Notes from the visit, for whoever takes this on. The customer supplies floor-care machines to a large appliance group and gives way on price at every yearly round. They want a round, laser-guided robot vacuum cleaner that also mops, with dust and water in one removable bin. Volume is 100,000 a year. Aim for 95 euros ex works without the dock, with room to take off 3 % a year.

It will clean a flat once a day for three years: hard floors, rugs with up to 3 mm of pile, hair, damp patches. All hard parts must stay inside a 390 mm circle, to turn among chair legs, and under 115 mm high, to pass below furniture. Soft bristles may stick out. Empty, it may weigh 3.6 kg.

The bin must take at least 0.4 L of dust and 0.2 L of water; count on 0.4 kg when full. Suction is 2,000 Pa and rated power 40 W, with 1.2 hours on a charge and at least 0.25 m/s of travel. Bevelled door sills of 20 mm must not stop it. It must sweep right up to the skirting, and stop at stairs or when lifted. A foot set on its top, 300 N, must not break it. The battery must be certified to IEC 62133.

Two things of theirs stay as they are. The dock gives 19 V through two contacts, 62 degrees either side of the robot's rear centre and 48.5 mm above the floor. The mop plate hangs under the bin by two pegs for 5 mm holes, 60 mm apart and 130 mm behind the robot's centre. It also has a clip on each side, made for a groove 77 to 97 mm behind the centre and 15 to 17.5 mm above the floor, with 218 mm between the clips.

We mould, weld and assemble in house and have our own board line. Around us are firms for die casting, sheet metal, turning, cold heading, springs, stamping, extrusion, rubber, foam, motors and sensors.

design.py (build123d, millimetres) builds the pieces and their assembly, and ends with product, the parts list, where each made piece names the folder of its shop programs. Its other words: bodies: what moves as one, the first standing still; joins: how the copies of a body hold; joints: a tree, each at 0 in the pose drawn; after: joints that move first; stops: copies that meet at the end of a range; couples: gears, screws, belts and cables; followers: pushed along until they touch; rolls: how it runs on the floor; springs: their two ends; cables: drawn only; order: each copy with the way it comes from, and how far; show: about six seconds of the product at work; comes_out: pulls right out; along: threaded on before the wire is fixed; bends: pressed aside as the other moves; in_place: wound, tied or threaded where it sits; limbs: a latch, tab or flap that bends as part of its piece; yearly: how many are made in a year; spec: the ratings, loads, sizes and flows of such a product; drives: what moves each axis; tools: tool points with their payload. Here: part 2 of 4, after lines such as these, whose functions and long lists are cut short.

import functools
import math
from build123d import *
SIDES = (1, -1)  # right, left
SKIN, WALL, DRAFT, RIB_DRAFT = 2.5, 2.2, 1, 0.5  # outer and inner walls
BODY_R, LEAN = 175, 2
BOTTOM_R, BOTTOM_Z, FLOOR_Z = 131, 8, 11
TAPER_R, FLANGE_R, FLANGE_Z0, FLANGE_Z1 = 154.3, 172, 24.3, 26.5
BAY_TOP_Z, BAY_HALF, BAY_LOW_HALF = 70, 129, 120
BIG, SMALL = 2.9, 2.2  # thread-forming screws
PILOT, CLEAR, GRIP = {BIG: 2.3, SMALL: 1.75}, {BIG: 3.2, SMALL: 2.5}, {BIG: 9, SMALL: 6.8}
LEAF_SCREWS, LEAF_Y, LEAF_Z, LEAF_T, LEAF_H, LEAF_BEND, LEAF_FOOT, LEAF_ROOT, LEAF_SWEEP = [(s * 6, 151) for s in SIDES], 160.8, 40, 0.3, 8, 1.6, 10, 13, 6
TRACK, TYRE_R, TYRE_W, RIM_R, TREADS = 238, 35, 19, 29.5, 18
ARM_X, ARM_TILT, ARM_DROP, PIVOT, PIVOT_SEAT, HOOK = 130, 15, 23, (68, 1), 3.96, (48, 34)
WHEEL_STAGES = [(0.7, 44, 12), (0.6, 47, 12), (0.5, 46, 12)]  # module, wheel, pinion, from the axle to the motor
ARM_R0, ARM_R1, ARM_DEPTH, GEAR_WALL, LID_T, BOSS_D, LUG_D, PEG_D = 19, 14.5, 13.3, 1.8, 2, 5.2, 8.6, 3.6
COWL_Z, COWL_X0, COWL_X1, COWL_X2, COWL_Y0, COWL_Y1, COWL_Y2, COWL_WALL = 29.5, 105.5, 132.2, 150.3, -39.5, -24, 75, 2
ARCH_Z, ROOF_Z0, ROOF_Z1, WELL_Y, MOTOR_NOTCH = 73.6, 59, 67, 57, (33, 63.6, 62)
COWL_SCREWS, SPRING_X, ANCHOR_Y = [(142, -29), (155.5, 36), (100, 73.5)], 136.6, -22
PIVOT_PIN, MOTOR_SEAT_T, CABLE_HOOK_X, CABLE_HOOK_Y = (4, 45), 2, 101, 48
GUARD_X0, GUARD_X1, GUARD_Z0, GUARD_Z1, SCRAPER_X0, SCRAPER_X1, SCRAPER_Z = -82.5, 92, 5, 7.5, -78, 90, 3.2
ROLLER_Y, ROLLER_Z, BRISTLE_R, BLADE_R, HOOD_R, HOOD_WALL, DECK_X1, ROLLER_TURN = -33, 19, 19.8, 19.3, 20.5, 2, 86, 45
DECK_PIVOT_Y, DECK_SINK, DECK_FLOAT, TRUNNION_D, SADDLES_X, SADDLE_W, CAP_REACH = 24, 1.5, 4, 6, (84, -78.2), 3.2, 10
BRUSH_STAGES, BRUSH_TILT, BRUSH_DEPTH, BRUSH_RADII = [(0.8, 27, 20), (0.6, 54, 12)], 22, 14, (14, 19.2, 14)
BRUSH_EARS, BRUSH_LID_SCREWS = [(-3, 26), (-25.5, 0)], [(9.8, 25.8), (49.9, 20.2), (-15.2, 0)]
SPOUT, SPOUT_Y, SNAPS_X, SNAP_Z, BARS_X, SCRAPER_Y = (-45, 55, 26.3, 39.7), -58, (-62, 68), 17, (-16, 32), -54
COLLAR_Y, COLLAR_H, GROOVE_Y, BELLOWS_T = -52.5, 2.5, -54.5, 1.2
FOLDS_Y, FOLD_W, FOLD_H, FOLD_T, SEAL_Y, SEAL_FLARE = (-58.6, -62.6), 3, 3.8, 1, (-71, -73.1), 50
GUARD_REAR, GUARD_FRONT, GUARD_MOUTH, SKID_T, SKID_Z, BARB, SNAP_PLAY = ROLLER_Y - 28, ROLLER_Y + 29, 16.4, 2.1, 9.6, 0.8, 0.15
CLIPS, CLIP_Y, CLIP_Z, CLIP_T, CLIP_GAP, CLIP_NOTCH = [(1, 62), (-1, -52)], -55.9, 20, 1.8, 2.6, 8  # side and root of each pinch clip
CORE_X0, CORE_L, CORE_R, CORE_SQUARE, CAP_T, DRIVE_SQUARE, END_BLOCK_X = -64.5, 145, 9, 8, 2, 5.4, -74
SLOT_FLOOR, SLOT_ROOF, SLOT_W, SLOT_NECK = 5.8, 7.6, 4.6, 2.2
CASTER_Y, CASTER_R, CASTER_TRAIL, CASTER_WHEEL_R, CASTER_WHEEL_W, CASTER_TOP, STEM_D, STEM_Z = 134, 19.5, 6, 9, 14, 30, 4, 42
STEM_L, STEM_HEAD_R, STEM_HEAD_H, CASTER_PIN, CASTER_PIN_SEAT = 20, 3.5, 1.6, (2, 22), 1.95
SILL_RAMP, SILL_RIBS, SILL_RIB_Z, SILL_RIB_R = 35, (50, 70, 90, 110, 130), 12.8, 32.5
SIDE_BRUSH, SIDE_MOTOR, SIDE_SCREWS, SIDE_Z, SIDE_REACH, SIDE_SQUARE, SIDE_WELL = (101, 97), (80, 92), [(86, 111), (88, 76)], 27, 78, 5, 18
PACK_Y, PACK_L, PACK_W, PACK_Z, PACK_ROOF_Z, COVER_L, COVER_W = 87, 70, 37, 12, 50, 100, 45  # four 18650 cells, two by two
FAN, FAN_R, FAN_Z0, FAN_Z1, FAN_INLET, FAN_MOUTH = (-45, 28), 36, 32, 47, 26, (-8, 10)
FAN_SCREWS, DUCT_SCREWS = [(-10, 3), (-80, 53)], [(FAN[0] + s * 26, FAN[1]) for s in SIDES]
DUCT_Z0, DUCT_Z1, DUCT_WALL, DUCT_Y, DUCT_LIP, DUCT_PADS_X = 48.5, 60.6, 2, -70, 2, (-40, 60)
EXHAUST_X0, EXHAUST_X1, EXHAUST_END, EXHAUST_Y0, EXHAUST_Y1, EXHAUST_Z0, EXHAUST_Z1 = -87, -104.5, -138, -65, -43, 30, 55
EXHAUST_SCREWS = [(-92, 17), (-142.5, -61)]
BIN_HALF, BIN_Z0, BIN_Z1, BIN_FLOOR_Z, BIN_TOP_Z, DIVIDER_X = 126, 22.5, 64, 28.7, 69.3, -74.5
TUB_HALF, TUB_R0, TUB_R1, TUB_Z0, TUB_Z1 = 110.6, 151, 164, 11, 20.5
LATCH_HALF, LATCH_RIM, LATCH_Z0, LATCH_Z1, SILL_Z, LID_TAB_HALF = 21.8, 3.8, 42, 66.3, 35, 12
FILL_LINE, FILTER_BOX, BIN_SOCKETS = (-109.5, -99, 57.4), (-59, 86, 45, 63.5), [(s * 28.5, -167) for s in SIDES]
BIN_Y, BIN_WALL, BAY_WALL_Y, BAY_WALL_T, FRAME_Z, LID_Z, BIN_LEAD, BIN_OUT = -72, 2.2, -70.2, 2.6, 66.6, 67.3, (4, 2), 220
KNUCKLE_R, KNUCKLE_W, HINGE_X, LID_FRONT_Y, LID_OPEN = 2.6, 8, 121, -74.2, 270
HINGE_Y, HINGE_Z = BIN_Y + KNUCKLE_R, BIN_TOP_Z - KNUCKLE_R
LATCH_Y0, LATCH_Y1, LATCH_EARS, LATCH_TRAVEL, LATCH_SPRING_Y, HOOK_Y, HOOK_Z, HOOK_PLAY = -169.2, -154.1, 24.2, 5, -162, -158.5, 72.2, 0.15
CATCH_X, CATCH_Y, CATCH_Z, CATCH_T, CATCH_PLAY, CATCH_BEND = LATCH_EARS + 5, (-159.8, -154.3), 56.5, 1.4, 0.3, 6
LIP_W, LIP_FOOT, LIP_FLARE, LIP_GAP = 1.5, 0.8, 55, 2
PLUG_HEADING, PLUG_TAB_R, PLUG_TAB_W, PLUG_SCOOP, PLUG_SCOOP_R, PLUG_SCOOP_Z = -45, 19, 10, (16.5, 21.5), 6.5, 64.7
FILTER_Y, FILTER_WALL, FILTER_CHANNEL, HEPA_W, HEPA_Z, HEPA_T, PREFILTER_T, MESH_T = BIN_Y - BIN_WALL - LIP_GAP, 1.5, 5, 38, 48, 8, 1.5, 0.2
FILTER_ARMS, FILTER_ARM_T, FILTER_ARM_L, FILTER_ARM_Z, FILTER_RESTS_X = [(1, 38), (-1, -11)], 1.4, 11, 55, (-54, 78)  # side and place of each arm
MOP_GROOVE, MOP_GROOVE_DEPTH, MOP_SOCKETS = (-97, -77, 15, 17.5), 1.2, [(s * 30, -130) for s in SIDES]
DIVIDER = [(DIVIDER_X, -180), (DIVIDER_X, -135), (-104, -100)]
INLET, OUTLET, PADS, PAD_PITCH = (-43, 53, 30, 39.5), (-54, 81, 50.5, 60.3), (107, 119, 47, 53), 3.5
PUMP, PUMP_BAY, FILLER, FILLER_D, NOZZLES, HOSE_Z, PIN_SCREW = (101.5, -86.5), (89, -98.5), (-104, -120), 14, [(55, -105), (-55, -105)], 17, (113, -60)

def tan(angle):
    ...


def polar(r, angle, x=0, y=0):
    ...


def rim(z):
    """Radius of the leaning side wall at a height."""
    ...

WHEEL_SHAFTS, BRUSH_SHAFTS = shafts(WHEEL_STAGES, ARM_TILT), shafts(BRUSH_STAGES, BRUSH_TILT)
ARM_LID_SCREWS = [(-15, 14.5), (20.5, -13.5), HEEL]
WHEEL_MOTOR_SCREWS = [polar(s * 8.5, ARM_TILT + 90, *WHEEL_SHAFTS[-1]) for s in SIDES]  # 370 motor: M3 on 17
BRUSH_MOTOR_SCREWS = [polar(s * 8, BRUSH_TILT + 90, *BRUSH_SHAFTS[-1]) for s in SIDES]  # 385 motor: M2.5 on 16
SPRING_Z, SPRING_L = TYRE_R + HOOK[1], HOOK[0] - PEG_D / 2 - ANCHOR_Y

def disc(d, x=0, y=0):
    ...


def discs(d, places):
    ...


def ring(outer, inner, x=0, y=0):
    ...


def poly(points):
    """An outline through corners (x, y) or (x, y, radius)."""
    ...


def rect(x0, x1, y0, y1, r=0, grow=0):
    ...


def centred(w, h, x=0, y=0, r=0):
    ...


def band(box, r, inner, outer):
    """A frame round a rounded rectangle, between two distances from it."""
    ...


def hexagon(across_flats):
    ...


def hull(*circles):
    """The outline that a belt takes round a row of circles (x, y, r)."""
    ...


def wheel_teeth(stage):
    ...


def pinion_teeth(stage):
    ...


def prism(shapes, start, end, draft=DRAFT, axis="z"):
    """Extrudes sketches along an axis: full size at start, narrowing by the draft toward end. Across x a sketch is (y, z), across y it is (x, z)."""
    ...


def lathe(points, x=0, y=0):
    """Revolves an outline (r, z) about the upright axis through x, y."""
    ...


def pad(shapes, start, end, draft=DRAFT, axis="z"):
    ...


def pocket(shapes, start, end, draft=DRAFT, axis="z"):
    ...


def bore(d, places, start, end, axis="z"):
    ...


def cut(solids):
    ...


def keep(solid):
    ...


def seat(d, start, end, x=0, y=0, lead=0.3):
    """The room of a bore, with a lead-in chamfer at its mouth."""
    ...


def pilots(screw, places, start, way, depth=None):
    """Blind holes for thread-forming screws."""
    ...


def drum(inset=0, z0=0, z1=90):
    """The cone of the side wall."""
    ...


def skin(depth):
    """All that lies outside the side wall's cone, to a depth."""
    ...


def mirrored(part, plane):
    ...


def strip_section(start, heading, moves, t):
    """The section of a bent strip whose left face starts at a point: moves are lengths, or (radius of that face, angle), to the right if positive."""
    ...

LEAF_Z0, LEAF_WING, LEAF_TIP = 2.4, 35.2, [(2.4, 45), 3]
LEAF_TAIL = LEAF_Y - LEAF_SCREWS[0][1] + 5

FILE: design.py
def make_bumper_spring():
    """A foot for two screws and two wings, whose turned tips slide on the bumper with 1.9 N at rest and 3.5 N at the stop."""
    with BuildPart() as part:
        pad(strip_section((0, LEAF_T), 0, [LEAF_ROOT, (LEAF_BEND, -LEAF_SWEEP), LEAF_WING, *LEAF_TIP], LEAF_T), LEAF_Z0, LEAF_Z0 + LEAF_H, 0)
        mirror(about=Plane.YZ)
        pad(strip_section((-LEAF_TAIL, LEAF_T), 0, [LEAF_TAIL - LEAF_BEND, (LEAF_BEND, -90), LEAF_Z0], LEAF_T), -LEAF_FOOT, LEAF_FOOT, 0, "x")
        bore(CLEAR[SMALL], [(x, y - LEAF_Y) for x, y in LEAF_SCREWS], -1, 1)
    return part.part


# Wheel modules. Arms, lids and gears lie in the arm's plane: x forward, y up, z outward from the arm's inner face.


def make_wheel_hub():
    face, web = 1 - TYRE_W / 2, 3 - TYRE_W / 2
    with BuildPart() as part:
        add(lathe([(0, face), (RIM_R - 2, face), (RIM_R - 2, face - 0.5), (RIM_R - 0.2, face - 0.5), (RIM_R, -1), (RIM_R + 1, -1), (RIM_R + 1, 1), (RIM_R, 1), (RIM_R - 0.2, 0.5 - face),
                   (RIM_R - 1.8, 0.5 - face), (RIM_R - 2.1, web), (7, web), (6.9, web + 3), (5.3, web + 3), (5.2, 3.8), (0, 3.8)]))
        pad(ring(20.8, 17), web - 0.5, -face, 0.8)  # labyrinth round the bearing boss
        pad([Rot(0, 0, 60 * k) * rect(9.6, RIM_R - 1.4, -0.65, 0.65) for k in range(6)], web - 0.5, 2, RIB_DRAFT)
        pocket(hexagon(9.15), face - 0.5, face + 3, 0.8)
        cut(lathe([(0, face), (3.55, face), (3.55, face + 3), (3.3, face + 3.3), (3.225, -0.5), (3.225, 5), (0, 5)]))
    return part.part


def make_tyre():
    half = TYRE_W / 2
    with BuildPart() as part:
        add(lathe([(RIM_R - 0.2, -half), (TYRE_R - 0.1, -half, 1.2), (TYRE_R, 0), (TYRE_R - 0.1, half, 1.2), (RIM_R - 0.2, half), (RIM_R - 0.2, half - 0.5), (RIM_R, 1), (RIM_R + 1, 1), (RIM_R + 1, -1), (RIM_R, -1), (RIM_R - 0.2, 0.5 - half)]))
        for s in SIDES:
            pocket([Rot(0, 0, 360 * (k + s / 4) / TREADS) * rect(TYRE_R - 1.6, TYRE_R + 1, -2, 2) for k in range(TREADS)], s * (half + 0.5), s * 0.8)
    return part.part


AXLE_HEAD, AXLE_SHOULDER, AXLE_END, AXLE_KNURL = TRACK / 2 + 1 - TYRE_W / 2 - ARM_X, -5, 16, (1, 8)
AXLE_R, AXLE_NECK_R, AXLE_HEXAGON, AXLE_HEAD_H, BUSH = 2.5, 3.25, 9, 3, (8.08, 4.06)
AXLE_GEAR_R, AXLE_JOURNAL_R, AXLE_STEPS = 2.25, 2, (-0.3, 9)


def make_wheel_axle():
    """Hexagon in the hub, a seat for a 685 bearing, a thinner knurled seat that passes through that bearing into the output gear, and a journal."""
    with BuildPart() as part:
        pad(hexagon(AXLE_HEXAGON), AXLE_HEAD, AXLE_HEAD + AXLE_HEAD_H, 0)
        add(lathe([(0, AXLE_HEAD + AXLE_HEAD_H), (AXLE_NECK_R, AXLE_HEAD + AXLE_HEAD_H), (AXLE_NECK_R, AXLE_SHOULDER), (AXLE_R, AXLE_SHOULDER), (AXLE_R, AXLE_STEPS[0]), (AXLE_GEAR_R, AXLE_STEPS[0]),
                   (AXLE_GEAR_R, AXLE_STEPS[1]), (AXLE_JOURNAL_R, AXLE_STEPS[1]), (AXLE_JOURNAL_R, AXLE_END - 0.4), (AXLE_JOURNAL_R - 0.4, AXLE_END), (0, AXLE_END)]))
    return part.part


def make_axle_bush():
    with BuildPart() as part:
        pad(ring(*BUSH), 0, 4, 0)
    return part.part


def make_wheel_output_gear():
    with BuildPart() as part:
        pad(wheel_teeth(WHEEL_STAGES[0]), 3, 8, 0)
        pocket(ring(24, 8.8), 8, 5.4, 2)
        add(lathe([(0, 0), (3.4, 0), (3.4, 0.5), (4.3, 0.5), (4.4, 3), (0, 3)]))
        cut(seat(2 * AXLE_GEAR_R - 0.06, 0, 9))
    return part.part


def make_wheel_second_gear():
    with BuildPart() as part:
        pad(pinion_teeth(WHEEL_STAGES[0]), 2.5, 8.5, 0)
        pad(wheel_teeth(WHEEL_STAGES[1]), 8.5, 12.3, 0)
        pocket(ring(22.6, 6), 12.3, 10.5, 2)
        pad(disc(5), 12, ARM_DEPTH - 0.2, 0)
        cut(seat(2.15, 2.5, ARM_DEPTH + 1))
    return part.part


def make_wheel_first_gear():
    with BuildPart() as part:
        pad(wheel_teeth(WHEEL_STAGES[2]), 4.5, 7.7, 0)
        pad(pinion_teeth(WHEEL_STAGES[1]), 7.7, ARM_DEPTH - 0.2, 0)
        pad(disc(5), 4.5, 2.5, 0)
        cut(seat(2.15, 2.5, ARM_DEPTH + 1))
    return part.part


def make_wheel_pinion():
    with BuildPart() as part:
        pad(pinion_teeth(WHEEL_STAGES[2]), 3, 8.5, 0)
        cut(seat(1.94, 3, 9))
    return part.part


def arm_case(inset=0):
    return hull((0, 0, ARM_R0 - inset), (*WHEEL_SHAFTS[-1], ARM_R1 - inset))


def arm_plate():
    """The gear case with its webs to the pivot and to the spring's peg."""
    with BuildSketch() as sketch:
        add([arm_case(), hull((*WHEEL_SHAFTS[-1], 9), (*PIVOT, LUG_D / 2)), hull((*WHEEL_SHAFTS[-1], 8), (*HOOK, 3.5)), *discs(BOSS_D, ARM_LID_SCREWS)])
    return sketch.sketch


LUG_Z0, LUG_Z1 = COWL_X0 + COWL_WALL + 0.5 - ARM_X, COWL_X2 - COWL_WALL - 0.5 - ARM_X
LUG_LAND = LUG_Z0 + 4.5  # the pivot pin runs in this land and in the lid


@functools.cache
def make_right_wheel_arm():
    with BuildPart() as part:
        pad(arm_plate(), 0, WALL, 0)
        with BuildSketch(mode=Mode.PRIVATE) as wall:
            add([arm_case(), *discs(BOSS_D, ARM_LID_SCREWS), hull((*WHEEL_SHAFTS[-1], 0.9), (*PIVOT, 0.9)), disc(LUG_D, *PIVOT)])
            add(arm_case(GEAR_WALL), mode=Mode.SUBTRACT)
            add(discs(BOSS_D, ARM_LID_SCREWS))
        pad([wall.sketch, disc(PEG_D, *HOOK)], WALL, ARM_DEPTH)
        pad(disc(LUG_D, *PIVOT), 0, LUG_Z0)
        pad(disc(15.6), 0, -6.5)
        pad(discs(4, WHEEL_SHAFTS[1:3]), 0, -0.9, 3)
        cut(seat(10.96, WALL, -5))  # 685 bearing
        bore(8.5, [(0, 0)], -7, 0)
        bore(6.5, WHEEL_SHAFTS[-1:], -1, 3)
        bore(3.2, WHEEL_MOTOR_SCREWS, -1, 3)
        bore(6.2, WHEEL_MOTOR_SCREWS, MOTOR_SEAT_T, 3)
        cut([seat(1.98, WALL, 0, x, y, 0.2) for x, y in WHEEL_SHAFTS[1:3]])
        cut(lathe([(0, LUG_Z0), (2.3, LUG_Z0), (2.1, LUG_Z0 + 0.2), (2.1, LUG_LAND), (2.55, ARM_DEPTH), (0, ARM_DEPTH)], *PIVOT))
        pilots(SMALL, ARM_LID_SCREWS, ARM_DEPTH, -1)
    return part.part


def make_left_wheel_arm():
    return mirrored(make_right_wheel_arm(), Plane.XY)


@functools.cache
def make_right_gear_lid():
    top = ARM_DEPTH + LID_T
    with BuildPart() as part:
        pad(arm_plate(), ARM_DEPTH, top, 0)
        pad([disc(11.6), *discs(5, WHEEL_SHAFTS[1:3]), disc(LUG_D - 1, *PIVOT)], top, LUG_Z1, 3)
        cut([seat(8, ARM_DEPTH, LUG_Z1 - 1.1), *[seat(2.05, ARM_DEPTH, 16.3, x, y) for x, y in WHEEL_SHAFTS[1:3]], seat(4.2, LUG_Z1, ARM_DEPTH - 1, *PIVOT)])
        bore(CLEAR[SMALL], ARM_LID_SCREWS, ARM_DEPTH - 1, top + 1)
    return part.part


def make_left_gear_lid():
    return mirrored(make_right_gear_lid(), Plane.XY)


def cowl(inset):
    """The right wheel housing's body: an arch over the tyre and a lower roof over the gear case."""
    low, front = COWL_Z - (1 if inset else 0), COWL_Y2 - inset
    arch = [(COWL_Y0 - 1 + inset, 0), (COWL_Y0 - 1 + inset, ARCH_Z - inset, 39.5 - inset), (14, ARCH_Z - inset, 20 - inset), (28, ROOF_Z1 - inset, 10 + inset), (front + 1, ROOF_Z1 - inset, 10 - inset), (front + 1, 0)]
    roof = [(COWL_Y1 - 1 + inset, 0), (COWL_Y1 - 1 + inset, ROOF_Z0 - inset, 5 - inset), (12, ROOF_Z0 - inset), (40, ROOF_Z1 - inset), (front + 1, ROOF_Z1 - inset, 10 - inset), (front + 1, 0)]
    with BuildPart() as body:
        for x1, y0, top in ((COWL_X1, COWL_Y0, arch), (COWL_X2, COWL_Y1, roof)):
            with BuildPart():
                pad(rect(COWL_X0 + inset, x1 - inset, y0 + inset, front, 3 - inset), low, ARCH_Z + 1)
                keep(prism(poly(top), COWL_X0 - 1, COWL_X2 + 1, 0, "x"))
    return body.part


def cowl_notch():
    y0, y1, z = MOTOR_NOTCH
    return prism(poly([(y0, COWL_Z - 1), (y1, COWL_Z - 1), (y1 - 0.5, z, 6), (y0 + 0.5, z, 6)]), COWL_X0 - 1, COWL_X0 + 4, 0, "x")[0]


def cowl_window():
    """Lets the spring and the arm's lever through the roof."""
    return prism(poly([(ARM_X - 1, 27), (SPRING_X - 4.2, 27), (SPRING_X - 4.2, -4), (SPRING_X + 4.2, -4), (SPRING_X + 4.2, 27), (ARM_X + 16, 27), (ARM_X + 16, 56), (ARM_X - 1, 56)]), ARCH_Z, ROOF_Z0 - 3, 0)


ANCHOR_BARB = COWL_Y1 - 4


@functools.cache
def make_right_wheel_housing():
    stop_y, stop_z = ARM_LID_SCREWS[0][0], TYRE_R + ARM_LID_SCREWS[0][1] + BOSS_D / 2
    with BuildPart() as part:
        add(cowl(0))
        for x, y in COWL_SCREWS:
            wall = (min(max(x, COWL_X0 + 1), COWL_X2 - 1), max(y, COWL_Y1 + 1))
            with BuildSketch(mode=Mode.PRIVATE) as boss:
                add([disc(6.2, x, y), hull((x, y, 0.8), (*wall, 0.8))])
            pad(boss.sketch, COWL_Z, COWL_Z + 10.5)
        cut([cowl(COWL_WALL), cowl_notch()])
        # The arm's upper stop and the spring's hook
        pad(rect(ARM_X + 0.5, ARM_X + ARM_DEPTH, stop_y - 1.2, stop_y + 1.2), ROOF_Z0 - 1, stop_z)
        hook = [(ANCHOR_Y + 7, ROOF_Z0 - 1), (ANCHOR_Y, SPRING_Z - 4), (ANCHOR_Y, SPRING_Z + 3.5, 1), (ANCHOR_BARB, SPRING_Z + 3.5, 1), (ANCHOR_BARB, SPRING_Z + 1), (COWL_Y1 - 1, SPRING_Z + 1),
                (COWL_Y1 - 1, ROOF_Z0 - 6), (COWL_Y1 + 1.5, ROOF_Z0 - 6), (COWL_Y1 + 2, ROOF_Z0 - 2)]
        with BuildPart():
            pad(poly(hook), SPRING_X - 2, SPRING_X + 2, 0, "x")
            keep(prism(centred(3, 40, SPRING_X, ANCHOR_Y), ROOF_Z0 - 7, SPRING_Z + 5))
        # A hook keeps the charging wire off the motor's encoder
        x, z = CABLE_HOOK_X, MOTOR_NOTCH[2]
        pad(poly([(COWL_X0 + 2, z), (x, z), (x + 0.1, z + 6.5), (x + 1.6, z + 6.5), (x + 1.7, z + 2), (COWL_X0 + 2, z + 2)]), CABLE_HOOK_Y - 3, CABLE_HOOK_Y + 3, 0, "y")
        cut(cowl_window())
        bore(PIVOT_SEAT, [(PIVOT[0], TYRE_R + PIVOT[1])], COWL_X0 - 1, COWL_X2 + 1, "x")
        pilots(BIG, COWL_SCREWS, COWL_Z, 1)
    return part.part


def make_left_wheel_housing():
    return mirrored(make_right_wheel_housing(), Plane.YZ)


def make_pivot_pin():
    """Its outer end is knurled and pressed into the housing."""
    return make_pin(*PIVOT_PIN)


def coil(outer, wire, length):
    with BuildPart() as part:
        pad(ring(outer, outer - 2 * wire), 0, length, 0)
    return part.part


WHEEL_COIL, LATCH_COIL = (7, 0.9), (7, 0.6)  # outside diameter, wire


def make_wheel_spring():
    return coil(*WHEEL_COIL, SPRING_L)


# Caster


def caster_hood(grow):
    """The room of the roller in its fork."""
    return prism(centred(CASTER_WHEEL_W + 1.2 + 2 * grow, 2 * CASTER_WHEEL_R + 2 + 2 * grow, 0, -CASTER_TRAIL, 3 + grow), 3, 2 * CASTER_WHEEL_R + 1 + grow)[0]


def caster_bowl(inset):
    """Its cone leads a sill down to the roller."""
    low, r = 4 + inset, CASTER_R - inset
    foot = 6.5 - inset * tan(SILL_RAMP / 2)
    return lathe([(0, low), (foot, low, 3), (r - 0.1, low + (r - 0.1 - foot) * tan(SILL_RAMP), 2.5 - inset), (r, 18.5), (r, 21 + inset), (0, 21 + inset)])


def make_caster_fork():
    with BuildPart() as part:
        add(caster_bowl(0))
        cut(caster_bowl(1.8))
        with BuildPart():
            add(caster_hood(2))
            keep(caster_bowl(0.6))
        pad(disc(8.6), 20, CASTER_TOP)
        cut([caster_hood(0), seat(STEM_D - 0.06, CASTER_TOP, 21)])
        bore(CASTER_PIN_SEAT, [(-CASTER_TRAIL, CASTER_WHEEL_R)], -CASTER_R, CASTER_R, "x")
    return part.part


def make_caster_roller():
    half, r = CASTER_WHEEL_W / 2, CASTER_WHEEL_R
    with BuildPart() as part:
        with BuildSketch(Plane.XZ):
            with BuildLine():
                ThreePointArc((r - 1.6, -half), (r, 0), (r - 1.6, half))
                Polyline((r - 1.6, half), (0, half), (0, -half), (r - 1.6, -half))
            make_face()
        revolve(axis=Axis.Z)
        for s in SIDES:
            pocket(ring(11.6, 5.6), s * half, s * 1, 2)
        cut(seat(2.2, half, -half - 1))
    return part.part


def make_caster_pin():
    """Knurled in one cheek of the fork."""
    return make_pin(*CASTER_PIN)


def make_caster_stem():
    with BuildPart() as part:
        add(lathe([(0, STEM_HEAD_H), (STEM_HEAD_R, STEM_HEAD_H, 0.4), (STEM_HEAD_R, 0), (STEM_D / 2, 0), (STEM_D / 2, 0.4 - STEM_L), (STEM_D / 2 - 0.4, -STEM_L), (0, -STEM_L)]))
    return part.part


# Brush deck


def hood(grow, low):
    """The roller's chamber, grown by the wall for its outside."""
    r = HOOD_R + grow
    foot = r / math.cos(math.radians(DRAFT)) + (ROLLER_Z - low) * tan(DRAFT)
    with BuildPart() as body:
        with BuildSketch(Plane.YZ.offset(GUARD_X0 - 1)):
            with BuildLine():
                ends = [polar(r, a, ROLLER_Y, ROLLER_Z) for a in (DRAFT, 90, 180 - DRAFT)]
                ThreePointArc(*ends)
                Polyline(ends[2], (ROLLER_Y - foot, low), (ROLLER_Y + foot, low), ends[0])
            make_face()
        extrude(amount=DECK_X1 - GUARD_X0 + 2)
        lean, inset = (45 - low) * tan(RIB_DRAFT), HOOD_WALL - grow
        keep(prism(poly([(GUARD_X0 + inset, low), (DECK_X1 - inset, low), (DECK_X1 - inset - lean * bool(inset), 45), (GUARD_X0 + inset + lean, 45)]), ROLLER_Y - 30, ROLLER_Y + 30, 0, "y"))
    return body.part


def throat():
    return prism(rect(*SPOUT, 1.5, -1.6), SPOUT_Y - 1, ROLLER_Y - 4, RIB_DRAFT, "y")[0]


def boss_notch():
    return prism(poly([(ROLLER_Y - 12.2, GUARD_Z1 - 1), (ROLLER_Y + 12.2, GUARD_Z1 - 1), (ROLLER_Y + 11.7, ROLLER_Z + 11.7, 11), (ROLLER_Y - 11.7, ROLLER_Z + 11.7, 11)]), DECK_X1 - 4, DECK_X1 + 1, 0, "x")[0]


DECK_ARM_Z, DECK_ARM_T, LUG_Y = ROLLER_Z - 5, 2.2, HOOD_R + HOOD_WALL + 1.1
DECK_HOLES, DECK_HOLE_L = [*[(PILOT[SMALL], ROLLER_Y + u, ROLLER_Z + v) for u, v in BRUSH_EARS], (3, ROLLER_Y + BRUSH_EARS[1][0] + 0.8, ROLLER_Z - 4.6)], 5.6  # two screws, and a core
STOP_Y = ROLLER_Y + 0.5
STOP_Z = ROLLER_Z + (DUCT_Z0 - ROLLER_Z - (DECK_PIVOT_Y - STOP_Y) * math.sin(math.radians(DECK_FLOAT))) / math.cos(math.radians(DECK_FLOAT))
LOW_STOP_Y = ROLLER_Y - 18
LOW_STOP_Z = FLOOR_Z + (DECK_PIVOT_Y - LOW_STOP_Y) * tan(DECK_SINK)
CLIP_FACE = 2 * CLIP_T + CLIP_GAP  # from a clip's root to the face that carries its barb


def make_brush_deck():
    with BuildPart() as part:
        add(hood(HOOD_WALL, GUARD_Z1))
        pad(rect(*SPOUT, 3, 0.2), ROLLER_Y - 6, SPOUT_Y, RIB_DRAFT, "y")
        pad(rect(*SPOUT, 3 + COLLAR_H, COLLAR_H), COLLAR_Y, SPOUT_Y, RIB_DRAFT, "y")
        # Left arm and trunnion; the right ones belong to the gear case
        with BuildPart():
            pad(poly([(ROLLER_Y + 15, DECK_ARM_Z), (DECK_PIVOT_Y + 5, DECK_ARM_Z), (DECK_PIVOT_Y + 4.8, ROLLER_Z + 5, 4), (ROLLER_Y + 15, ROLLER_Z + 10)]), GUARD_X0 - 1, GUARD_X0 + 4, 0, "x")
            keep(prism(rect(GUARD_X0 + 0.1, GUARD_X0 + 0.1 + DECK_ARM_T, ROLLER_Y, DECK_PIVOT_Y + 10), DECK_ARM_Z, 40, RIB_DRAFT))
        pad(disc(TRUNNION_D, DECK_PIVOT_Y, ROLLER_Z), GUARD_X0 + 1, SADDLES_X[1] + 2.5, 0, "x")
        # Lower and upper stop, ledges for the guard, blocks for the gear case's screws
        pad(rect(GUARD_X0 - 4, GUARD_X0 + 1, LOW_STOP_Y, LOW_STOP_Y + 10), LOW_STOP_Z, LOW_STOP_Z + 2.5, 0)
        pad(rect(0, 24, STOP_Y, STOP_Y + 1.6), ROLLER_Z + HOOD_R + 1, STOP_Z, 0)
        pad([rect(x - 6, x + 6, ROLLER_Y, ROLLER_Y + LUG_Y) for x in SNAPS_X], FLOOR_Z, SNAP_Z, 0)
        pad([rect(x + s * (CLIP_FACE + SNAP_PLAY), x + s * (CLIP_FACE + 4), GUARD_REAR, ROLLER_Y) for s, x in CLIPS], FLOOR_Z, GUARD_Z1 + 0.5, RIB_DRAFT)
        for (u, v), low, width in zip(BRUSH_EARS, (ROLLER_Z + HOOD_R, FLOOR_Z), (5.2, 6)):
            pad(rect(DECK_X1 - 7, DECK_X1 + 1, ROLLER_Y + u - 2.6, ROLLER_Y + u - 2.6 + width), low, ROLLER_Z + v + 2.6)
        pocket(centred(10, 200, DECK_X1 + 5), 0, 60, 0)
        cut([hood(0, GUARD_Z1 - 1), throat(), boss_notch()])
        pocket(band(SPOUT, 3, 0, BELLOWS_T), SPOUT_Y - 1, GROOVE_Y, 0, "y")  # groove for the bellows
        for d, y, z in DECK_HOLES:
            bore(d, [(y, z)], DECK_X1 + 1, DECK_X1 - DECK_HOLE_L, "x")
    return part.part


def brush_case(inset=0):
    return hull(*[(x, y, r - inset) for (x, y), r in zip(BRUSH_SHAFTS, BRUSH_RADII)])


def brush_lid_outline():
    with BuildSketch() as sketch:
        add([brush_case(), *discs(BOSS_D, BRUSH_LID_SCREWS)])
    return sketch.sketch


def make_brush_gear_case():
    pivot = (DECK_PIVOT_Y - ROLLER_Y, 0)
    with BuildPart() as part:
        pad([brush_lid_outline(), hull((*BRUSH_SHAFTS[-1], 10), (*pivot, 5)), *[hull((0, 0, 9), (u, v, 3)) for u, v in BRUSH_EARS]], 0, LID_T, 0)
        with BuildSketch(mode=Mode.PRIVATE) as wall:
            add(brush_case())
            add(brush_case(GEAR_WALL), mode=Mode.SUBTRACT)
            add(discs(BOSS_D, BRUSH_LID_SCREWS))
        pad(wall.sketch, LID_T, BRUSH_DEPTH)
        pad([disc(25.4), disc(6, *BRUSH_SHAFTS[1])], LID_T, 4, 0)
        pad(disc(23), 0, -2.2, 0)
        pad(disc(TRUNNION_D, *pivot), 0, SADDLES_X[0] - DECK_X1 - 2.5, 0)
        cut([seat(18.91, 4, -1), seat(2.97, 4, -1, *BRUSH_SHAFTS[1])])  # 6800 bearing, shut in by the output gear
        bore(15.5, [(0, 0)], -3, 0)
        bore(10.1, BRUSH_SHAFTS[-1:], -1, 3)
        bore(2.7, BRUSH_MOTOR_SCREWS, -1, 3)
        bore(CLEAR[SMALL], BRUSH_EARS, -1, 3)
        pocket(disc(2.4, *pivot), LID_T + 0.5, -3)
        pilots(SMALL, BRUSH_LID_SCREWS, BRUSH_DEPTH, -1)
    return part.part


def make_brush_gear_lid():
    top = BRUSH_DEPTH + LID_T
    with BuildPart() as part:
        pad(brush_lid_outline(), BRUSH_DEPTH, top, 0)
        pad(discs(6.6, BRUSH_SHAFTS[:2]), top, top + 2, 3)
        cut([seat(d, BRUSH_DEPTH, top + 0.8, x, y) for d, (x, y) in zip((3.4, 3.05), BRUSH_SHAFTS)])
        bore(CLEAR[SMALL], BRUSH_LID_SCREWS, BRUSH_DEPTH - 1, top + 1)
    return part.part


def make_brush_output_gear():
    with BuildPart() as part:
        pad(wheel_teeth(BRUSH_STAGES[0]), 4.5, 9, 0)
        pocket(ring(15.5, 6), 9, 6.8, 2)
        add(lathe([(0, -1.5), (4.7, -1.5), (5.02, -1.2), (5.02, 4), (6.3, 4), (6.3, 4.5), (0, 4.5)]))
        add(lathe([(0, 8), (1.7, 8), (1.6, BRUSH_DEPTH), (1.6, BRUSH_DEPTH + 2.1), (1.3, BRUSH_DEPTH + 2.4), (0, BRUSH_DEPTH + 2.4)]))
        pocket(Rot(0, 0, ROLLER_TURN - BRUSH_TILT) * centred(DRIVE_SQUARE + 0.3, DRIVE_SQUARE + 0.3, r=0.5), -2, 4, RIB_DRAFT)
    return part.part


def make_brush_first_gear():
    with BuildPart() as part:
        pad(pinion_teeth(BRUSH_STAGES[0]), 4.3, 9.5, 0)
        pad(wheel_teeth(BRUSH_STAGES[1]), 9.5, 13.2, 0)
        pocket(ring(26.5, 7), 13.2, 11.5, 2)
        pocket(ring(10.4, 7), 11.6, 6.3, 2)
        pad(disc(6), 13, BRUSH_DEPTH - 0.2, 0)
        cut(seat(3.15, 4.3, BRUSH_DEPTH + 1))
    return part.part


def make_brush_pinion():
    with BuildPart() as part:
        pad(pinion_teeth(BRUSH_STAGES[1]), 7, 13.5, 0)
        cut(seat(2.24, 7, 14))
    return part.part


def make_pivot_cap():
    with BuildPart() as part:
        pad(poly([(-5.5, 0), (CAP_REACH - 2.4, 0), (CAP_REACH - 2.5, 5.2, 2.5), (-5.3, 5.2, 2.5)]), -SADDLE_W / 2, SADDLE_W / 2, 0, "x")
        pad(disc(7.2, 0, CAP_REACH), 0, LID_T, 0)
        bore(TRUNNION_D + 0.2, [(0, 0)], -SADDLE_W, SADDLE_W, "x")
        bore(CLEAR[SMALL], [(0, CAP_REACH)], -1, 3)
    return part.part


def make_bellows():
    """Shore 40 A. Its rim is squeezed and glued in the groove of the deck's spout, two flanges hold it in the bay's wall, two thin folds let the deck float, and the bin bends its lip by 1.1."""
    wall = (BAY_WALL_Y + BAY_WALL_T - 0.2, BAY_WALL_Y + 0.2)
    with BuildPart() as part:
        pad(rect(*SPOUT, 3.1 + BELLOWS_T, BELLOWS_T + 0.1), GROOVE_Y, SPOUT_Y, 0, "y")
        pad(rect(*SPOUT, 3 + FOLD_T, FOLD_T), SPOUT_Y, wall[0], 0, "y")
        for y in FOLDS_Y:
            pad(rect(*SPOUT, 3 + FOLD_H, FOLD_H), y, y - FOLD_W, 0, "y")
        pad(rect(*SPOUT, 3 + BELLOWS_T, BELLOWS_T), *wall, 0, "y")
        for y0, y1 in ((wall[0] + BELLOWS_T, wall[0]), (wall[1], SEAL_Y[0])):
            pad(rect(*SPOUT, 6.2, 3.2), y0, y1, 0, "y")
        pad(rect(*SPOUT, 4.4, 1.4), *SEAL_Y, -SEAL_FLARE, "y")
        pocket(rect(*SPOUT, 3), GROOVE_Y + 1, SEAL_Y[0], 0, "y")
        pocket(rect(*SPOUT, 3), *SEAL_Y, -SEAL_FLARE, "y")
        for y in FOLDS_Y:
            pocket(rect(*SPOUT, 3 + FOLD_H - FOLD_T, FOLD_H - FOLD_T), y - FOLD_T, y - FOLD_W + FOLD_T, 0, "y")
    return part.part


# Roller, along z from the core's left end


def core_outline():
    with BuildSketch() as sketch:
        Circle(CORE_R)
        with PolarLocations(0, 4):
            add([rect(SLOT_FLOOR, SLOT_ROOF, -SLOT_W / 2, SLOT_W / 2), rect(SLOT_FLOOR, CORE_R + 1, -SLOT_NECK / 2, SLOT_NECK / 2)], mode=Mode.SUBTRACT)
        RectangleRounded(CORE_SQUARE, CORE_SQUARE, 0.5, mode=Mode.SUBTRACT)
    return sketch.sketch


def make_roller_core():
    with BuildPart() as part:
        pad(core_outline(), 0, CORE_L, 0)
    return part.part


def strip_foot(reach):
    head, neck = SLOT_W / 2 - 0.1, SLOT_NECK / 2 - 0.1
    side = [(SLOT_FLOOR, head), (SLOT_ROOF - 0.1, head), (SLOT_ROOF - 0.1, neck), (CORE_R + 0.5, neck), (reach, 0.5)]
    return poly([*side, *[(r, -v) for r, v in reversed(side)]])


def make_roller_blade():
    with BuildPart() as part:
        pad(strip_foot(BLADE_R), 0.1, CORE_L - 0.1, 0)
        pocket([rect(CORE_R + 1.5, BRISTLE_R, x - CORE_X0 - 2, x - CORE_X0 + 2) for x in BARS_X], -3, 3, 0, "y")
    return part.part


def make_bristle_strip():
    """Tufts that lean along a shallow V, with gaps at the guard's bars; the floor bends them by half a millimetre."""
    count = 24
    with BuildPart() as part:
        pad(strip_foot(CORE_R + 1), 0.1, CORE_L - 0.1, 0)
        for k in range(count):
            z, lean = CORE_L * (k + 0.5) / count, 36 * abs(2 * k / (count - 1) - 1) - 18
            with Locations(Pos(CORE_R + 0.2, 0, z) * Rot(0, 0, lean) * Rot(0, 90, 0)):
                if all(abs(z + CORE_X0 - x) > 2.9 for x in BARS_X):
                    Cone(0.7, 1.5, BRISTLE_R - CORE_R - 0.3, align=(Align.CENTER, Align.CENTER, Align.MIN))
    return part.part


def cap_body():
    pad(disc(21), 0, -CAP_T, 0)
    pad(centred(CORE_SQUARE - 0.05, CORE_SQUARE - 0.05, r=0.6), 0, 8, RIB_DRAFT)

def make_drive_cap():
    with BuildPart() as part:
        cap_body()
        pad(centred(DRIVE_SQUARE, DRIVE_SQUARE, r=0.6), -CAP_T, -8.3, RIB_DRAFT)
        pad(centred(DRIVE_SQUARE - 0.11, DRIVE_SQUARE - 0.11, r=0.545), -8.3, -9, 25)
        pocket(disc(4.4), 8.5, 0)
        pocket(disc(2.4), 0.5, -7)
    return part.part


def make_idle_cap():
    with BuildPart() as part:
        cap_body()
        pad(disc(6.4), -CAP_T, -3.3, 0)
        cut(seat(2.98, -3.3, 9))
        pocket(disc(3.6), 8.5, 3)
    return part.part


def end_block_outline(inset):
    with BuildSketch() as sketch:
        Circle(HOOD_R - 0.2 - inset)
        add(rect(-30, 30, -30, GUARD_Z1 - ROLLER_Z + inset), mode=Mode.SUBTRACT)
    return sketch.sketch


def make_roller_end_block():
    with BuildPart() as part:
        pad(end_block_outline(0), 0, 6)
        pocket(end_block_outline(1.7), 6.1, 2)
        pad(disc(10.6), 1, 5.5)
        cut(seat(6.97, 5.5, 2.5))  # 683 bearing
        bore(5.2, [(0, 0)], -1, 3)
    return part.part


def guard_windows(top):
    """Under each front barb a window lets the mould's core through."""
    return prism([rect(x - 4.5, x + 4.5, ROLLER_Y + LUG_Y + SNAP_PLAY + 0.25, ROLLER_Y + LUG_Y - 2.2) for x in SNAPS_X], GUARD_Z0 - 1, top)


def pinch_clip(side, root):
    """A U whose free leg carries a square barb and ends in a finger notch of the guard."""
    inner, outer, barb = CLIP_T + CLIP_GAP, CLIP_FACE + SNAP_PLAY + BARB, FLOOR_Z + 0.05
    return poly([(root + side * u, *rest) for u, *rest in (
        (0, GUARD_Z0), (0.1, CLIP_Z, 2.9), (CLIP_FACE - 0.1, CLIP_Z, 2.9), (CLIP_FACE, barb + 3.6), (outer, barb + 0.6), (outer, barb), (CLIP_FACE, barb), (CLIP_FACE - 0.1, GUARD_Z0),
        (inner, GUARD_Z0), (inner - 0.1, CLIP_Z - CLIP_T, 1.1), (CLIP_T + 0.1, CLIP_Z - CLIP_T, 1.1), (CLIP_T, GUARD_Z0))])


def make_brush_guard():
    rear, front, mouth = GUARD_REAR, GUARD_FRONT, GUARD_MOUTH
    with BuildPart() as part:
        pad(poly([(GUARD_X0, rear, 2), (GUARD_X1, rear, 2), (GUARD_X1, ROLLER_Y - 12), (DECK_X1 - 2.6, ROLLER_Y - 12), (DECK_X1 - 2.6, front), (GUARD_X0, front)]), GUARD_Z1, GUARD_Z0, 0)
        # The skid's ramp starts above the chassis' underside, so that a threshold lifts the deck
        pad(rect(GUARD_X0, DECK_X1 - 2.6, front - SKID_T, front), GUARD_Z1, SKID_Z, 0)
        pocket(poly([(front - 3.2, GUARD_Z0), (front, GUARD_Z0), (front, GUARD_Z0 + 3.2)]), GUARD_X0 - 1, GUARD_X1, 0, "x")
        edges = (CORE_X0 - 2, *BARS_X, CORE_X0 + CORE_L + 2)
        pocket([rect(x0 + 1, x1 - 1, ROLLER_Y - mouth, ROLLER_Y + mouth, 1.5) for x0, x1 in zip(edges, edges[1:])], GUARD_Z0 - 1, GUARD_Z1 + 1, 0)
        pocket(rect(SCRAPER_X0 - 0.1, SCRAPER_X1 + 0.1, SCRAPER_Y - 0.1, SCRAPER_Y + 3.6), GUARD_Z0 - 1, GUARD_Z0 + 1, 0)
        # Two tongues hold the roller's end block. In front two arms hook over the deck's ledges with square barbs; behind, two clips let go when they are pinched
        pad([rect(x, x + 1.8, ROLLER_Y - 12, ROLLER_Y + 12) for x in (GUARD_X0 + HOOD_WALL + 0.2, END_BLOCK_X - 1.9)], GUARD_Z1 - 0.5, GUARD_Z1 + 5)
        barb = SNAP_Z + 0.05
        arm = [(SNAP_PLAY, GUARD_Z1 - 0.5), (2.1, GUARD_Z1 - 0.5), (1.4, barb + 3.6), (0.4, barb + 3.6), (-BARB, barb + 0.6), (-BARB, barb), (SNAP_PLAY, barb)]
        with BuildPart():
            pad(poly([(ROLLER_Y + LUG_Y + u, z) for u, z in arm]), GUARD_X0, GUARD_X1, 0, "x")
            keep(Compound(prism([rect(x - 4.1, x + 4.1, rear, front) for x in SNAPS_X], GUARD_Z0, SNAP_Z + 5)))
        cut(guard_windows(barb))
        pocket([rect(x + s * CLIP_T, x + s * (CLIP_FACE + CLIP_NOTCH), rear - 1, CLIP_Y + 0.5) for s, x in CLIPS], GUARD_Z0 - 1, GUARD_Z1 + 1, 0)
        with BuildPart():
            pad([pinch_clip(s, x) for s, x in CLIPS], rear, CLIP_Y, 0, "y")
            keep(prism(rect(GUARD_X0, GUARD_X1, rear, CLIP_Y), GUARD_Z0, CLIP_Z + 1, RIB_DRAFT))
    return part.part


# Below its body the scraper runs out in a thin lip that trails on the floor as a dustpan's edge
SCRAPER_SECTION = [(0, GUARD_Z0 + 1), (3.5, GUARD_Z0 + 1), (3.5, GUARD_Z0 - 0.2), (3.2, SCRAPER_Z), (0.8, 0), (0, 0), (1.8, SCRAPER_Z), (1.6, GUARD_Z0 - 0.2), (0, GUARD_Z0 - 0.2)]


def make_scraper():
    with BuildPart() as part:
        pad(poly(SCRAPER_SECTION), SCRAPER_X0, SCRAPER_X1, 0, "x")
    return part.part


# Side brush

TUFT_R, TUFT_Z, SIDE_ARM_R, SIDE_ARMS = 19, 5.2, 27, (0, 120, 240)


def make_side_tuft():
    with BuildPart() as part:
        pad(poly([(TUFT_R, TUFT_Z + 0.8), (SIDE_ARM_R + 1, TUFT_Z + 0.8), (SIDE_REACH, 1.5), (SIDE_REACH, 0.1), (SIDE_ARM_R + 1, TUFT_Z - 0.8), (TUFT_R, TUFT_Z - 0.8)]), -4, 4, 0, "y")
        keep(prism(poly([(TUFT_R, -1), (SIDE_ARM_R + 1, -1), (SIDE_REACH, -3.2), (SIDE_REACH, 3.2), (SIDE_ARM_R + 1, 1), (TUFT_R, 1)]), 0, 10, 0))
    return part.part


def make_side_brush_hub():
    """Hard TPE, Shore 55 D; the square carries the torque."""
    with BuildPart() as part:
        add(lathe([(0, 3.4), (7, 3.4), (10, TUFT_Z - 0.6), (10, TUFT_Z + 1.8), (5.4, 8.5), (5.2, 13), (0, 13)]))
        pad([Rot(0, 0, a) * poly([(6, -2.8), (SIDE_ARM_R, -2.1), (SIDE_ARM_R, 2.1), (6, 2.8)]) for a in SIDE_ARMS], TUFT_Z - 1.8, TUFT_Z + 1.8, 0)
        cut([Rot(0, 0, a) * make_side_tuft() for a in SIDE_ARMS])
        pocket(centred(SIDE_SQUARE + 0.15, SIDE_SQUARE + 0.15), 13.5, 9, RIB_DRAFT)
        pocket(disc(5.8), 3, 7)
        bore(2.7, [(0, 0)], 6, 10)
    return part.part


# Air ducts


def suction_outline(inset=0):
    x0, x1, rear = FILTER_BOX[0] + inset, FILTER_BOX[1] - inset, DUCT_Y - (1 if inset else 0)
    r = 20 - inset
    return poly([(x0, rear), (x1, rear), (x1, -60 - inset * 0.6, 6 - inset), (FAN[0] + r, -2 - inset * 0.6, 20 + inset), (FAN[0] + r, FAN[1] + r, r - 0.5), (FAN[0] - r, FAN[1] + r, r - 0.5), (FAN[0] - r, -20, 20), (x0, -50, 20)])


def mouth_lip(z0, z1):
    pad(rect(FILTER_BOX[0] - 2.5, FILTER_BOX[1] + 2.5, DUCT_Y, DUCT_Y + DUCT_WALL + 0.2), z0, z1, RIB_DRAFT)


def make_suction_duct():
    with BuildPart() as part:
        pad(suction_outline(), DUCT_Z0, DUCT_Z1, RIB_DRAFT)
        mouth_lip(DUCT_Z0, DUCT_Z1)
        mouth_lip(DUCT_Z0, DUCT_Z0 - DUCT_LIP)
        pad(rect(SPOUT[0] - 1, SPOUT[1] + 1, DUCT_Y, DUCT_Y + DUCT_WALL + 0.2), DUCT_Z0, SPOUT[3] + 1.3, RIB_DRAFT)  # stands between the bellows' flanges
        pad(hull(*[(x, y, 4) for x, y in DUCT_SCREWS]), DUCT_Z0, DUCT_Z0 + DUCT_WALL, 0)
        pocket(suction_outline(DUCT_WALL), DUCT_Z1 + 0.1, DUCT_Z0 + DUCT_WALL, RIB_DRAFT)
        pad([centred(1.4, 22, x, -54, 0.5) for x in (-22, 14)], DUCT_Z0 + 1, DUCT_Z1, RIB_DRAFT)
        bore(FAN_INLET, [FAN], DUCT_Z0 - 1, DUCT_Z0 + 3)
        bore(3.3, DUCT_SCREWS, DUCT_Z0 - 1, DUCT_Z0 + 3)
    return part.part


def duct_lid(outline, inside, keep_off, z):
    """A flat lid with a tongue that locates it in its tray."""
    pad(outline, z, z + DUCT_WALL, 0)
    with BuildSketch(mode=Mode.PRIVATE) as tongue:
        add(inside[0])
        add([inside[1], *keep_off], mode=Mode.SUBTRACT)
    pad(tongue.sketch, z, z - 1, 0)


def make_suction_lid():
    with BuildPart() as part:
        duct_lid(suction_outline(), [suction_outline(DUCT_WALL + d) for d in (0.15, 1.3)], [centred(300, 10, 0, DUCT_Y)], DUCT_Z1)
        mouth_lip(DUCT_Z1, DUCT_Z1 + DUCT_WALL + DUCT_LIP)
    return part.part


def exhaust_outline(inset=0):
    x0, x1, end = EXHAUST_X0 - inset, EXHAUST_X1 + inset, EXHAUST_END - (1 if inset else 0)
    y0, y1, front = EXHAUST_Y0 + inset, EXHAUST_Y1 - inset, FAN_MOUTH[1] + DUCT_WALL + 0.3 - inset
    return poly([(x0, front), (x1, front, 9 - inset), (x1, y1, 1.5 + inset), (end, y1), (end, y0), (x0, y0, 16 - inset)])


def make_exhaust_duct():
    with BuildPart() as part:
        pad(exhaust_outline(), EXHAUST_Z0, EXHAUST_Z1, RIB_DRAFT)
        pad([hull((x, y, 3.3), (x + u, y + v, 3.3)) for (x, y), (u, v) in zip(EXHAUST_SCREWS, ((0, -6), (6, 0)))], EXHAUST_Z0, EXHAUST_Z0 + DUCT_WALL, 0)
        pocket(exhaust_outline(DUCT_WALL), EXHAUST_Z1 + 0.1, EXHAUST_Z0 + DUCT_WALL, RIB_DRAFT)
        pocket(rect(EXHAUST_X0 - 3, EXHAUST_X0 + 1, *FAN_MOUTH, grow=0.25), EXHAUST_Z1 + 0.1, EXHAUST_Z0 + DUCT_WALL, RIB_DRAFT)
        bore(CLEAR[SMALL], EXHAUST_SCREWS, EXHAUST_Z0 - 1, EXHAUST_Z0 + 3)
    return part.part


def make_exhaust_lid():
    with BuildPart() as part:
        duct_lid(exhaust_outline(), [exhaust_outline(DUCT_WALL + d) for d in (0.15, 1.3)], [centred(26, 60, EXHAUST_END, EXHAUST_Y0), rect(EXHAUST_X0 - 4, EXHAUST_X0, *FAN_MOUTH, grow=1)], EXHAUST_Z1)
        pad(rect(EXHAUST_X0 - DUCT_WALL, EXHAUST_X0 - 0.2, *FAN_MOUTH), EXHAUST_Z1, FAN_Z1 + 0.2, RIB_DRAFT)  # shuts the notch above the blower's mouth
    return part.part


def flat(outline, thickness):
    with BuildPart() as part:
        pad(outline, 0, thickness, 0)
    return part.part


def make_muffler():
    """Lines the exhaust duct's floor, and leaves 270 mm2 open above it."""
    with BuildSketch() as lining:
        add(exhaust_outline(DUCT_WALL + 0.5))
        add(rect(EXHAUST_END + 1, 0, EXHAUST_Y0, FAN_MOUTH[0] - 4), mode=Mode.INTERSECT)
    return flat(lining.sketch, 3)


def lip_seal(outline, squeeze):
    """A foot that is glued on and a lip that leans outward, so that the suction presses it home; Shore 40 A, under 0.01 N a millimetre. outline gives the opening, grown by a distance."""
    with BuildPart() as part:
        pad(outline(LIP_W), 0, LIP_FOOT, 0)
        pad(outline(LIP_W), LIP_FOOT, LIP_GAP + squeeze, -LIP_FLARE)
        pocket(outline(0), LIP_FOOT, LIP_GAP + squeeze, -LIP_FLARE)
        pocket(outline(0), -1, LIP_FOOT, 0)
    return part.part


def duct_mouth(grow):
    return rect(FILTER_BOX[0] + DUCT_WALL, FILTER_BOX[1] - DUCT_WALL, DUCT_Z0 + DUCT_WALL, DUCT_Z1, 1 + grow, grow - 0.2)


def make_mouth_gasket():
    return lip_seal(duct_mouth, 0.8)


def make_fan_gasket():
    return flat(ring(FAN_INLET + 10, FAN_INLET), 2.1)


def make_battery_pad():
    return flat(centred(PACK_L - 10, PACK_W - 14, r=2), 1.5)


# Dust and water bin


def bin_block(z0, z1):
    """The bin's outside: the body's cone, two drafted sides and a flat front with chamfered corners."""
    with BuildPart() as block:
        pad(poly([(-BIN_HALF, FLANGE_Z1), (BIN_HALF, FLANGE_Z1), (BIN_HALF - 0.6, BIN_TOP_Z + 1), (0.6 - BIN_HALF, BIN_TOP_Z + 1)]), BIN_Y, -BODY_R - 5, 0, "y")
        keep(drum(0, z0, z1))
        pocket([poly([(s * (BIN_HALF - 1.5), BIN_Y), (s * BIN_HALF, BIN_Y), (s * BIN_HALF, BIN_Y - 3)]) for s in SIDES], z0, z1, 0)
    return block.part


def bin_lead_ins():
    """Ramps under the front corners, which lift the bin on to its rails"""
    length, rise = BIN_LEAD
    ramp = poly([(BIN_Y - length, FLANGE_Z1), (BIN_Y, FLANGE_Z1), (BIN_Y, FLANGE_Z1 + rise)])
    return [p for s in SIDES for p in prism(ramp, s * (BAY_LOW_HALF - 0.4), s * (BIN_HALF + 1), 0, "x")]


def bin_plan(half, r, front):
    with BuildSketch() as sketch:
        Circle(r)
        add(rect(-half, half, -BODY_R - 5, front), mode=Mode.INTERSECT)
    return sketch.sketch


def left_of_divider(shift, front):
    """The tank's side of the divider; shift moves the line toward the dust."""
    (x0, y0), (x1, y1), (x2, y2) = DIVIDER
    edge = [(x2 + shift, front), (-140, front)] if front > y2 else [(x2 + shift / 2, y2 + shift), (-140, y2 + shift)]
    return poly([(-140, y0), (x0 + shift, y0), (x1 + shift, y1 + shift * 0.36), *([(x2 + shift, y2 + shift * 0.36)] if front > y2 else []), *edge])


def bin_chambers():
    """Water, pump, latch and dust, as seen at the body's top."""
    inside, half = bin_plan(BIN_HALF - 0.5 - BIN_WALL, rim(BIN_Z1) - BIN_WALL, BIN_Y - 2), 1
    latch, pump = (-LATCH_EARS - 0.5, LATCH_EARS + 0.5, -BODY_R, LATCH_Y1 + 0.5), (PUMP_BAY[0], BODY_R, PUMP_BAY[1], 0)
    rooms = []
    for room in (left_of_divider(-half, 0), rect(*pump), rect(*latch)):
        with BuildSketch() as sketch:
            add(inside)
            add(room, mode=Mode.INTERSECT)
        rooms.append(sketch.sketch)
    with BuildSketch() as dust:
        add(inside)
        add([left_of_divider(half, 0), rect(*pump, 3, 2 * half), rect(*latch, 2, 2 * half)], mode=Mode.SUBTRACT)
    return [*rooms, dust.sketch]


def bin_windows():
    return prism([rect(*INLET, 2), rect(*OUTLET, 2), rect(*PADS, 1)], BIN_Y + 1, BIN_Y - 3.5, 0, "y")


FILTER_BACK = FILTER_Y - FILTER_CHANNEL - HEPA_W - 2 * FILTER_WALL
FILTER_CATCH_Y = FILTER_BACK - FILTER_ARM_L
HEPA = (FILTER_BOX[0] + FILTER_WALL, FILTER_BOX[1] - FILTER_WALL, FILTER_BACK + FILTER_WALL, FILTER_BACK + FILTER_WALL + HEPA_W)
MESH_Z = HEPA_Z - PREFILTER_T - MESH_T


def make_bin_body():
    with BuildPart() as part:
        add(bin_block(FLANGE_Z1, BIN_Z1))
        pocket(bin_chambers(), BIN_Z1 + 0.1, BIN_FLOOR_Z, RIB_DRAFT)
        # The rim that is welded to the base runs between the chassis' rails
        with BuildPart():
            with BuildSketch(mode=Mode.PRIVATE) as skirt:
                add(bin_plan(BIN_HALF, rim(FLANGE_Z1), BIN_Y))
                Circle(FLANGE_R + 0.6, mode=Mode.SUBTRACT)
                add(bin_plan(BAY_LOW_HALF - 0.5, rim(FLANGE_Z1), BIN_Y))
            pad(skirt.sketch, FLANGE_Z1, BIN_Z0, RIB_DRAFT)
            pocket(bin_plan(BAY_LOW_HALF - 2.5, rim(FLANGE_Z1) - 2.2, BIN_Y - 2), BIN_Z0 - 0.1, FLANGE_Z1, 2)
        pad(discs(7, BIN_SOCKETS), BIN_FLOOR_Z - 0.5, SILL_Z, 3)
        pocket(discs(3.4, BIN_SOCKETS), FLANGE_Z1 - 0.5, SILL_Z - 1.8)
        pad(disc(5.2, 0, LATCH_SPRING_Y), BIN_FLOOR_Z - 0.5, BIN_FLOOR_Z + 2.5, 5)
        pocket(poly([(-LATCH_HALF - 0.2, SILL_Z, 4), (LATCH_HALF + 0.2, SILL_Z, 4), (LATCH_HALF + 0.5, BIN_Z1 + 1), (-LATCH_HALF - 0.5, BIN_Z1 + 1)]), -BODY_R - 1, LATCH_Y0 + 0.2, 0, "y")
        # Rests for the filter box, two cheeks beside it, and two posts for its arms
        floor, front = BIN_FLOOR_Z - 0.5, BIN_Y - 1.5
        pad([rect(x - 0.8, x + 0.8, front, FILTER_Y - 10) for x in FILTER_RESTS_X], floor, FILTER_BOX[2], RIB_DRAFT)
        pad([rect(x + s * 0.1, x + s * 1.9, front, FILTER_Y - 3) for s, x in zip((-1, 1), FILTER_BOX)], floor, FILTER_ARM_Z, RIB_DRAFT)
        for s, x in FILTER_ARMS:
            pad(rect(x + s * 0.1, x + s * 2.1, FILTER_BACK + 4, FILTER_CATCH_Y - 2), floor, FILTER_BOX[2], RIB_DRAFT)
            pad(rect(x + s * 0.1, x + s * 2.1, FILTER_CATCH_Y + 0.1, FILTER_CATCH_Y - 4), floor, FILTER_ARM_Z, RIB_DRAFT)
        cut([*bin_windows(), *bin_lead_ins()])
        bore(15, [PUMP], FLANGE_Z1 - 1, BIN_FLOOR_Z + 1)
        bore(20, [(FILLER[0] + 1, FILLER[1])], FLANGE_Z1 - 1, BIN_FLOOR_Z + 1)
        with BuildPart(mode=Mode.SUBTRACT):  # fill line
            pad(rect(*FILL_LINE[:2], FILL_LINE[2] - 0.5, FILL_LINE[2] + 0.5), -BODY_R, -100, 0, "y")
            keep(skin(0.2))
    return part.part


def tub(inset):
    top = BIN_Z0 + 1 if inset else TUB_Z1
    slope = (TUB_R1 - TUB_R0) / (TUB_Z1 - TUB_Z0)
    low, r = TUB_Z0 + inset, TUB_R0 - inset * 0.35
    with BuildPart() as body:
        pad(rect(inset - TUB_HALF, TUB_HALF - inset, -BODY_R - 5, BIN_Y - 0.6 - inset * 1.2), top, low, 5)
        keep(lathe([(0, low), (r, low, 2), (r + slope * (top - low), top), (0, top)]))
    return body.part


def mop_grooves():
    floor = TUB_HALF - (TUB_Z1 - MOP_GROOVE[2]) * tan(5) - MOP_GROOVE_DEPTH
    return [p for s in SIDES for p in prism(rect(*MOP_GROOVE, 0.5), s * (TUB_HALF + 1), s * floor, DRAFT, "x")]


def make_bin_base():
    """The mop plate of the kit clips into a groove in each flank, and its two pegs into sockets behind the nozzles."""
    with BuildPart() as part:
        with BuildSketch(mode=Mode.PRIVATE) as flange:
            add([rect(0.5 - BAY_LOW_HALF, BAY_LOW_HALF - 0.5, -BODY_R - 5, BIN_Y), rect(-BIN_HALF, BIN_HALF, -BODY_R - 5, -103)])
            Circle(BODY_R, mode=Mode.INTERSECT)
        pad(flange.sketch, TUB_Z1, BIN_Z0, 0)
        add(tub(0))
        cut(tub(BIN_WALL))
        pad(discs(3.3, BIN_SOCKETS), BIN_Z0 - 1, BIN_FLOOR_Z + 1, RIB_DRAFT)
        pad(discs(7, NOZZLES), TUB_Z0 + 1, HOSE_Z - 2.5, 3)
        cut([seat(3.65, HOSE_Z - 2.5, TUB_Z0 - 1, x, y) for x, y in NOZZLES])
        pad([rect(s * (TUB_HALF - 4), s * (TUB_HALF - 1.5), MOP_GROOVE[0] - 1.5, MOP_GROOVE[1] + 1.5) for s in SIDES], TUB_Z0 + 1.5, MOP_GROOVE[3] + 1.5)
        pad(discs(9, MOP_SOCKETS), TUB_Z0 + 1, TUB_Z0 + 6, 3)
        cut([*mop_grooves(), *[seat(5, TUB_Z0, TUB_Z0 + 4, x, y) for x, y in MOP_SOCKETS]])
    return part.part


def dust_opening(grow=0):
    (_, y0), (x1, y1), (x2, y2) = DIVIDER
    with BuildSketch() as sketch:
        add(poly([(x2 + 6, BIN_Y - 8), (FILTER_BOX[1] + 1, BIN_Y - 8), (FILTER_BOX[1] + 1, y2 - 3), (BIN_HALF - 6.5, y2 - 3), (BIN_HALF - 6.5, y0), (CATCH_X, y0), (CATCH_X, LATCH_Y1 + 5),
                  (-CATCH_X, LATCH_Y1 + 5), (-CATCH_X, y0), (x1 + 6, y0), (x1 + 6, y1 + 2), (x2 + 6, y2 + 2)]))
        Circle(BODY_R - 7.5, mode=Mode.INTERSECT)
        fillet(sketch.vertices(), 5)
        if grow:
            offset(amount=grow)
    return sketch.sketch


def tank_dome(inset):
    """The raised part of the top, over the water chamber."""
    with BuildSketch() as sketch:
        add(bin_plan(BIN_HALF - 0.5 - inset, rim(BIN_Z1) - inset, BIN_Y))
        add(left_of_divider(-0.4 - inset, DIVIDER[2][1]), mode=Mode.INTERSECT)
    return sketch.sketch


def plug_outline(grow=0):
    """The plug's flange with its tab, about the filler's centre."""
    with BuildSketch() as sketch:
        add([disc(FILLER_D + 5 + 2 * grow), Rot(0, 0, PLUG_HEADING) * rect(0, PLUG_TAB_R, -PLUG_TAB_W / 2, PLUG_TAB_W / 2, 3 + grow, grow)])
    return sketch.sketch


def knuckle(rear):
    """Side view of a hinge's eye, with its arm back to a place."""
    return poly([(rear, BIN_TOP_Z), (HINGE_Y + KNUCKLE_R, BIN_TOP_Z, KNUCKLE_R - 0.1), (HINGE_Y + KNUCKLE_R, HINGE_Z - KNUCKLE_R, KNUCKLE_R - 0.1), (rear, HINGE_Z - KNUCKLE_R)])
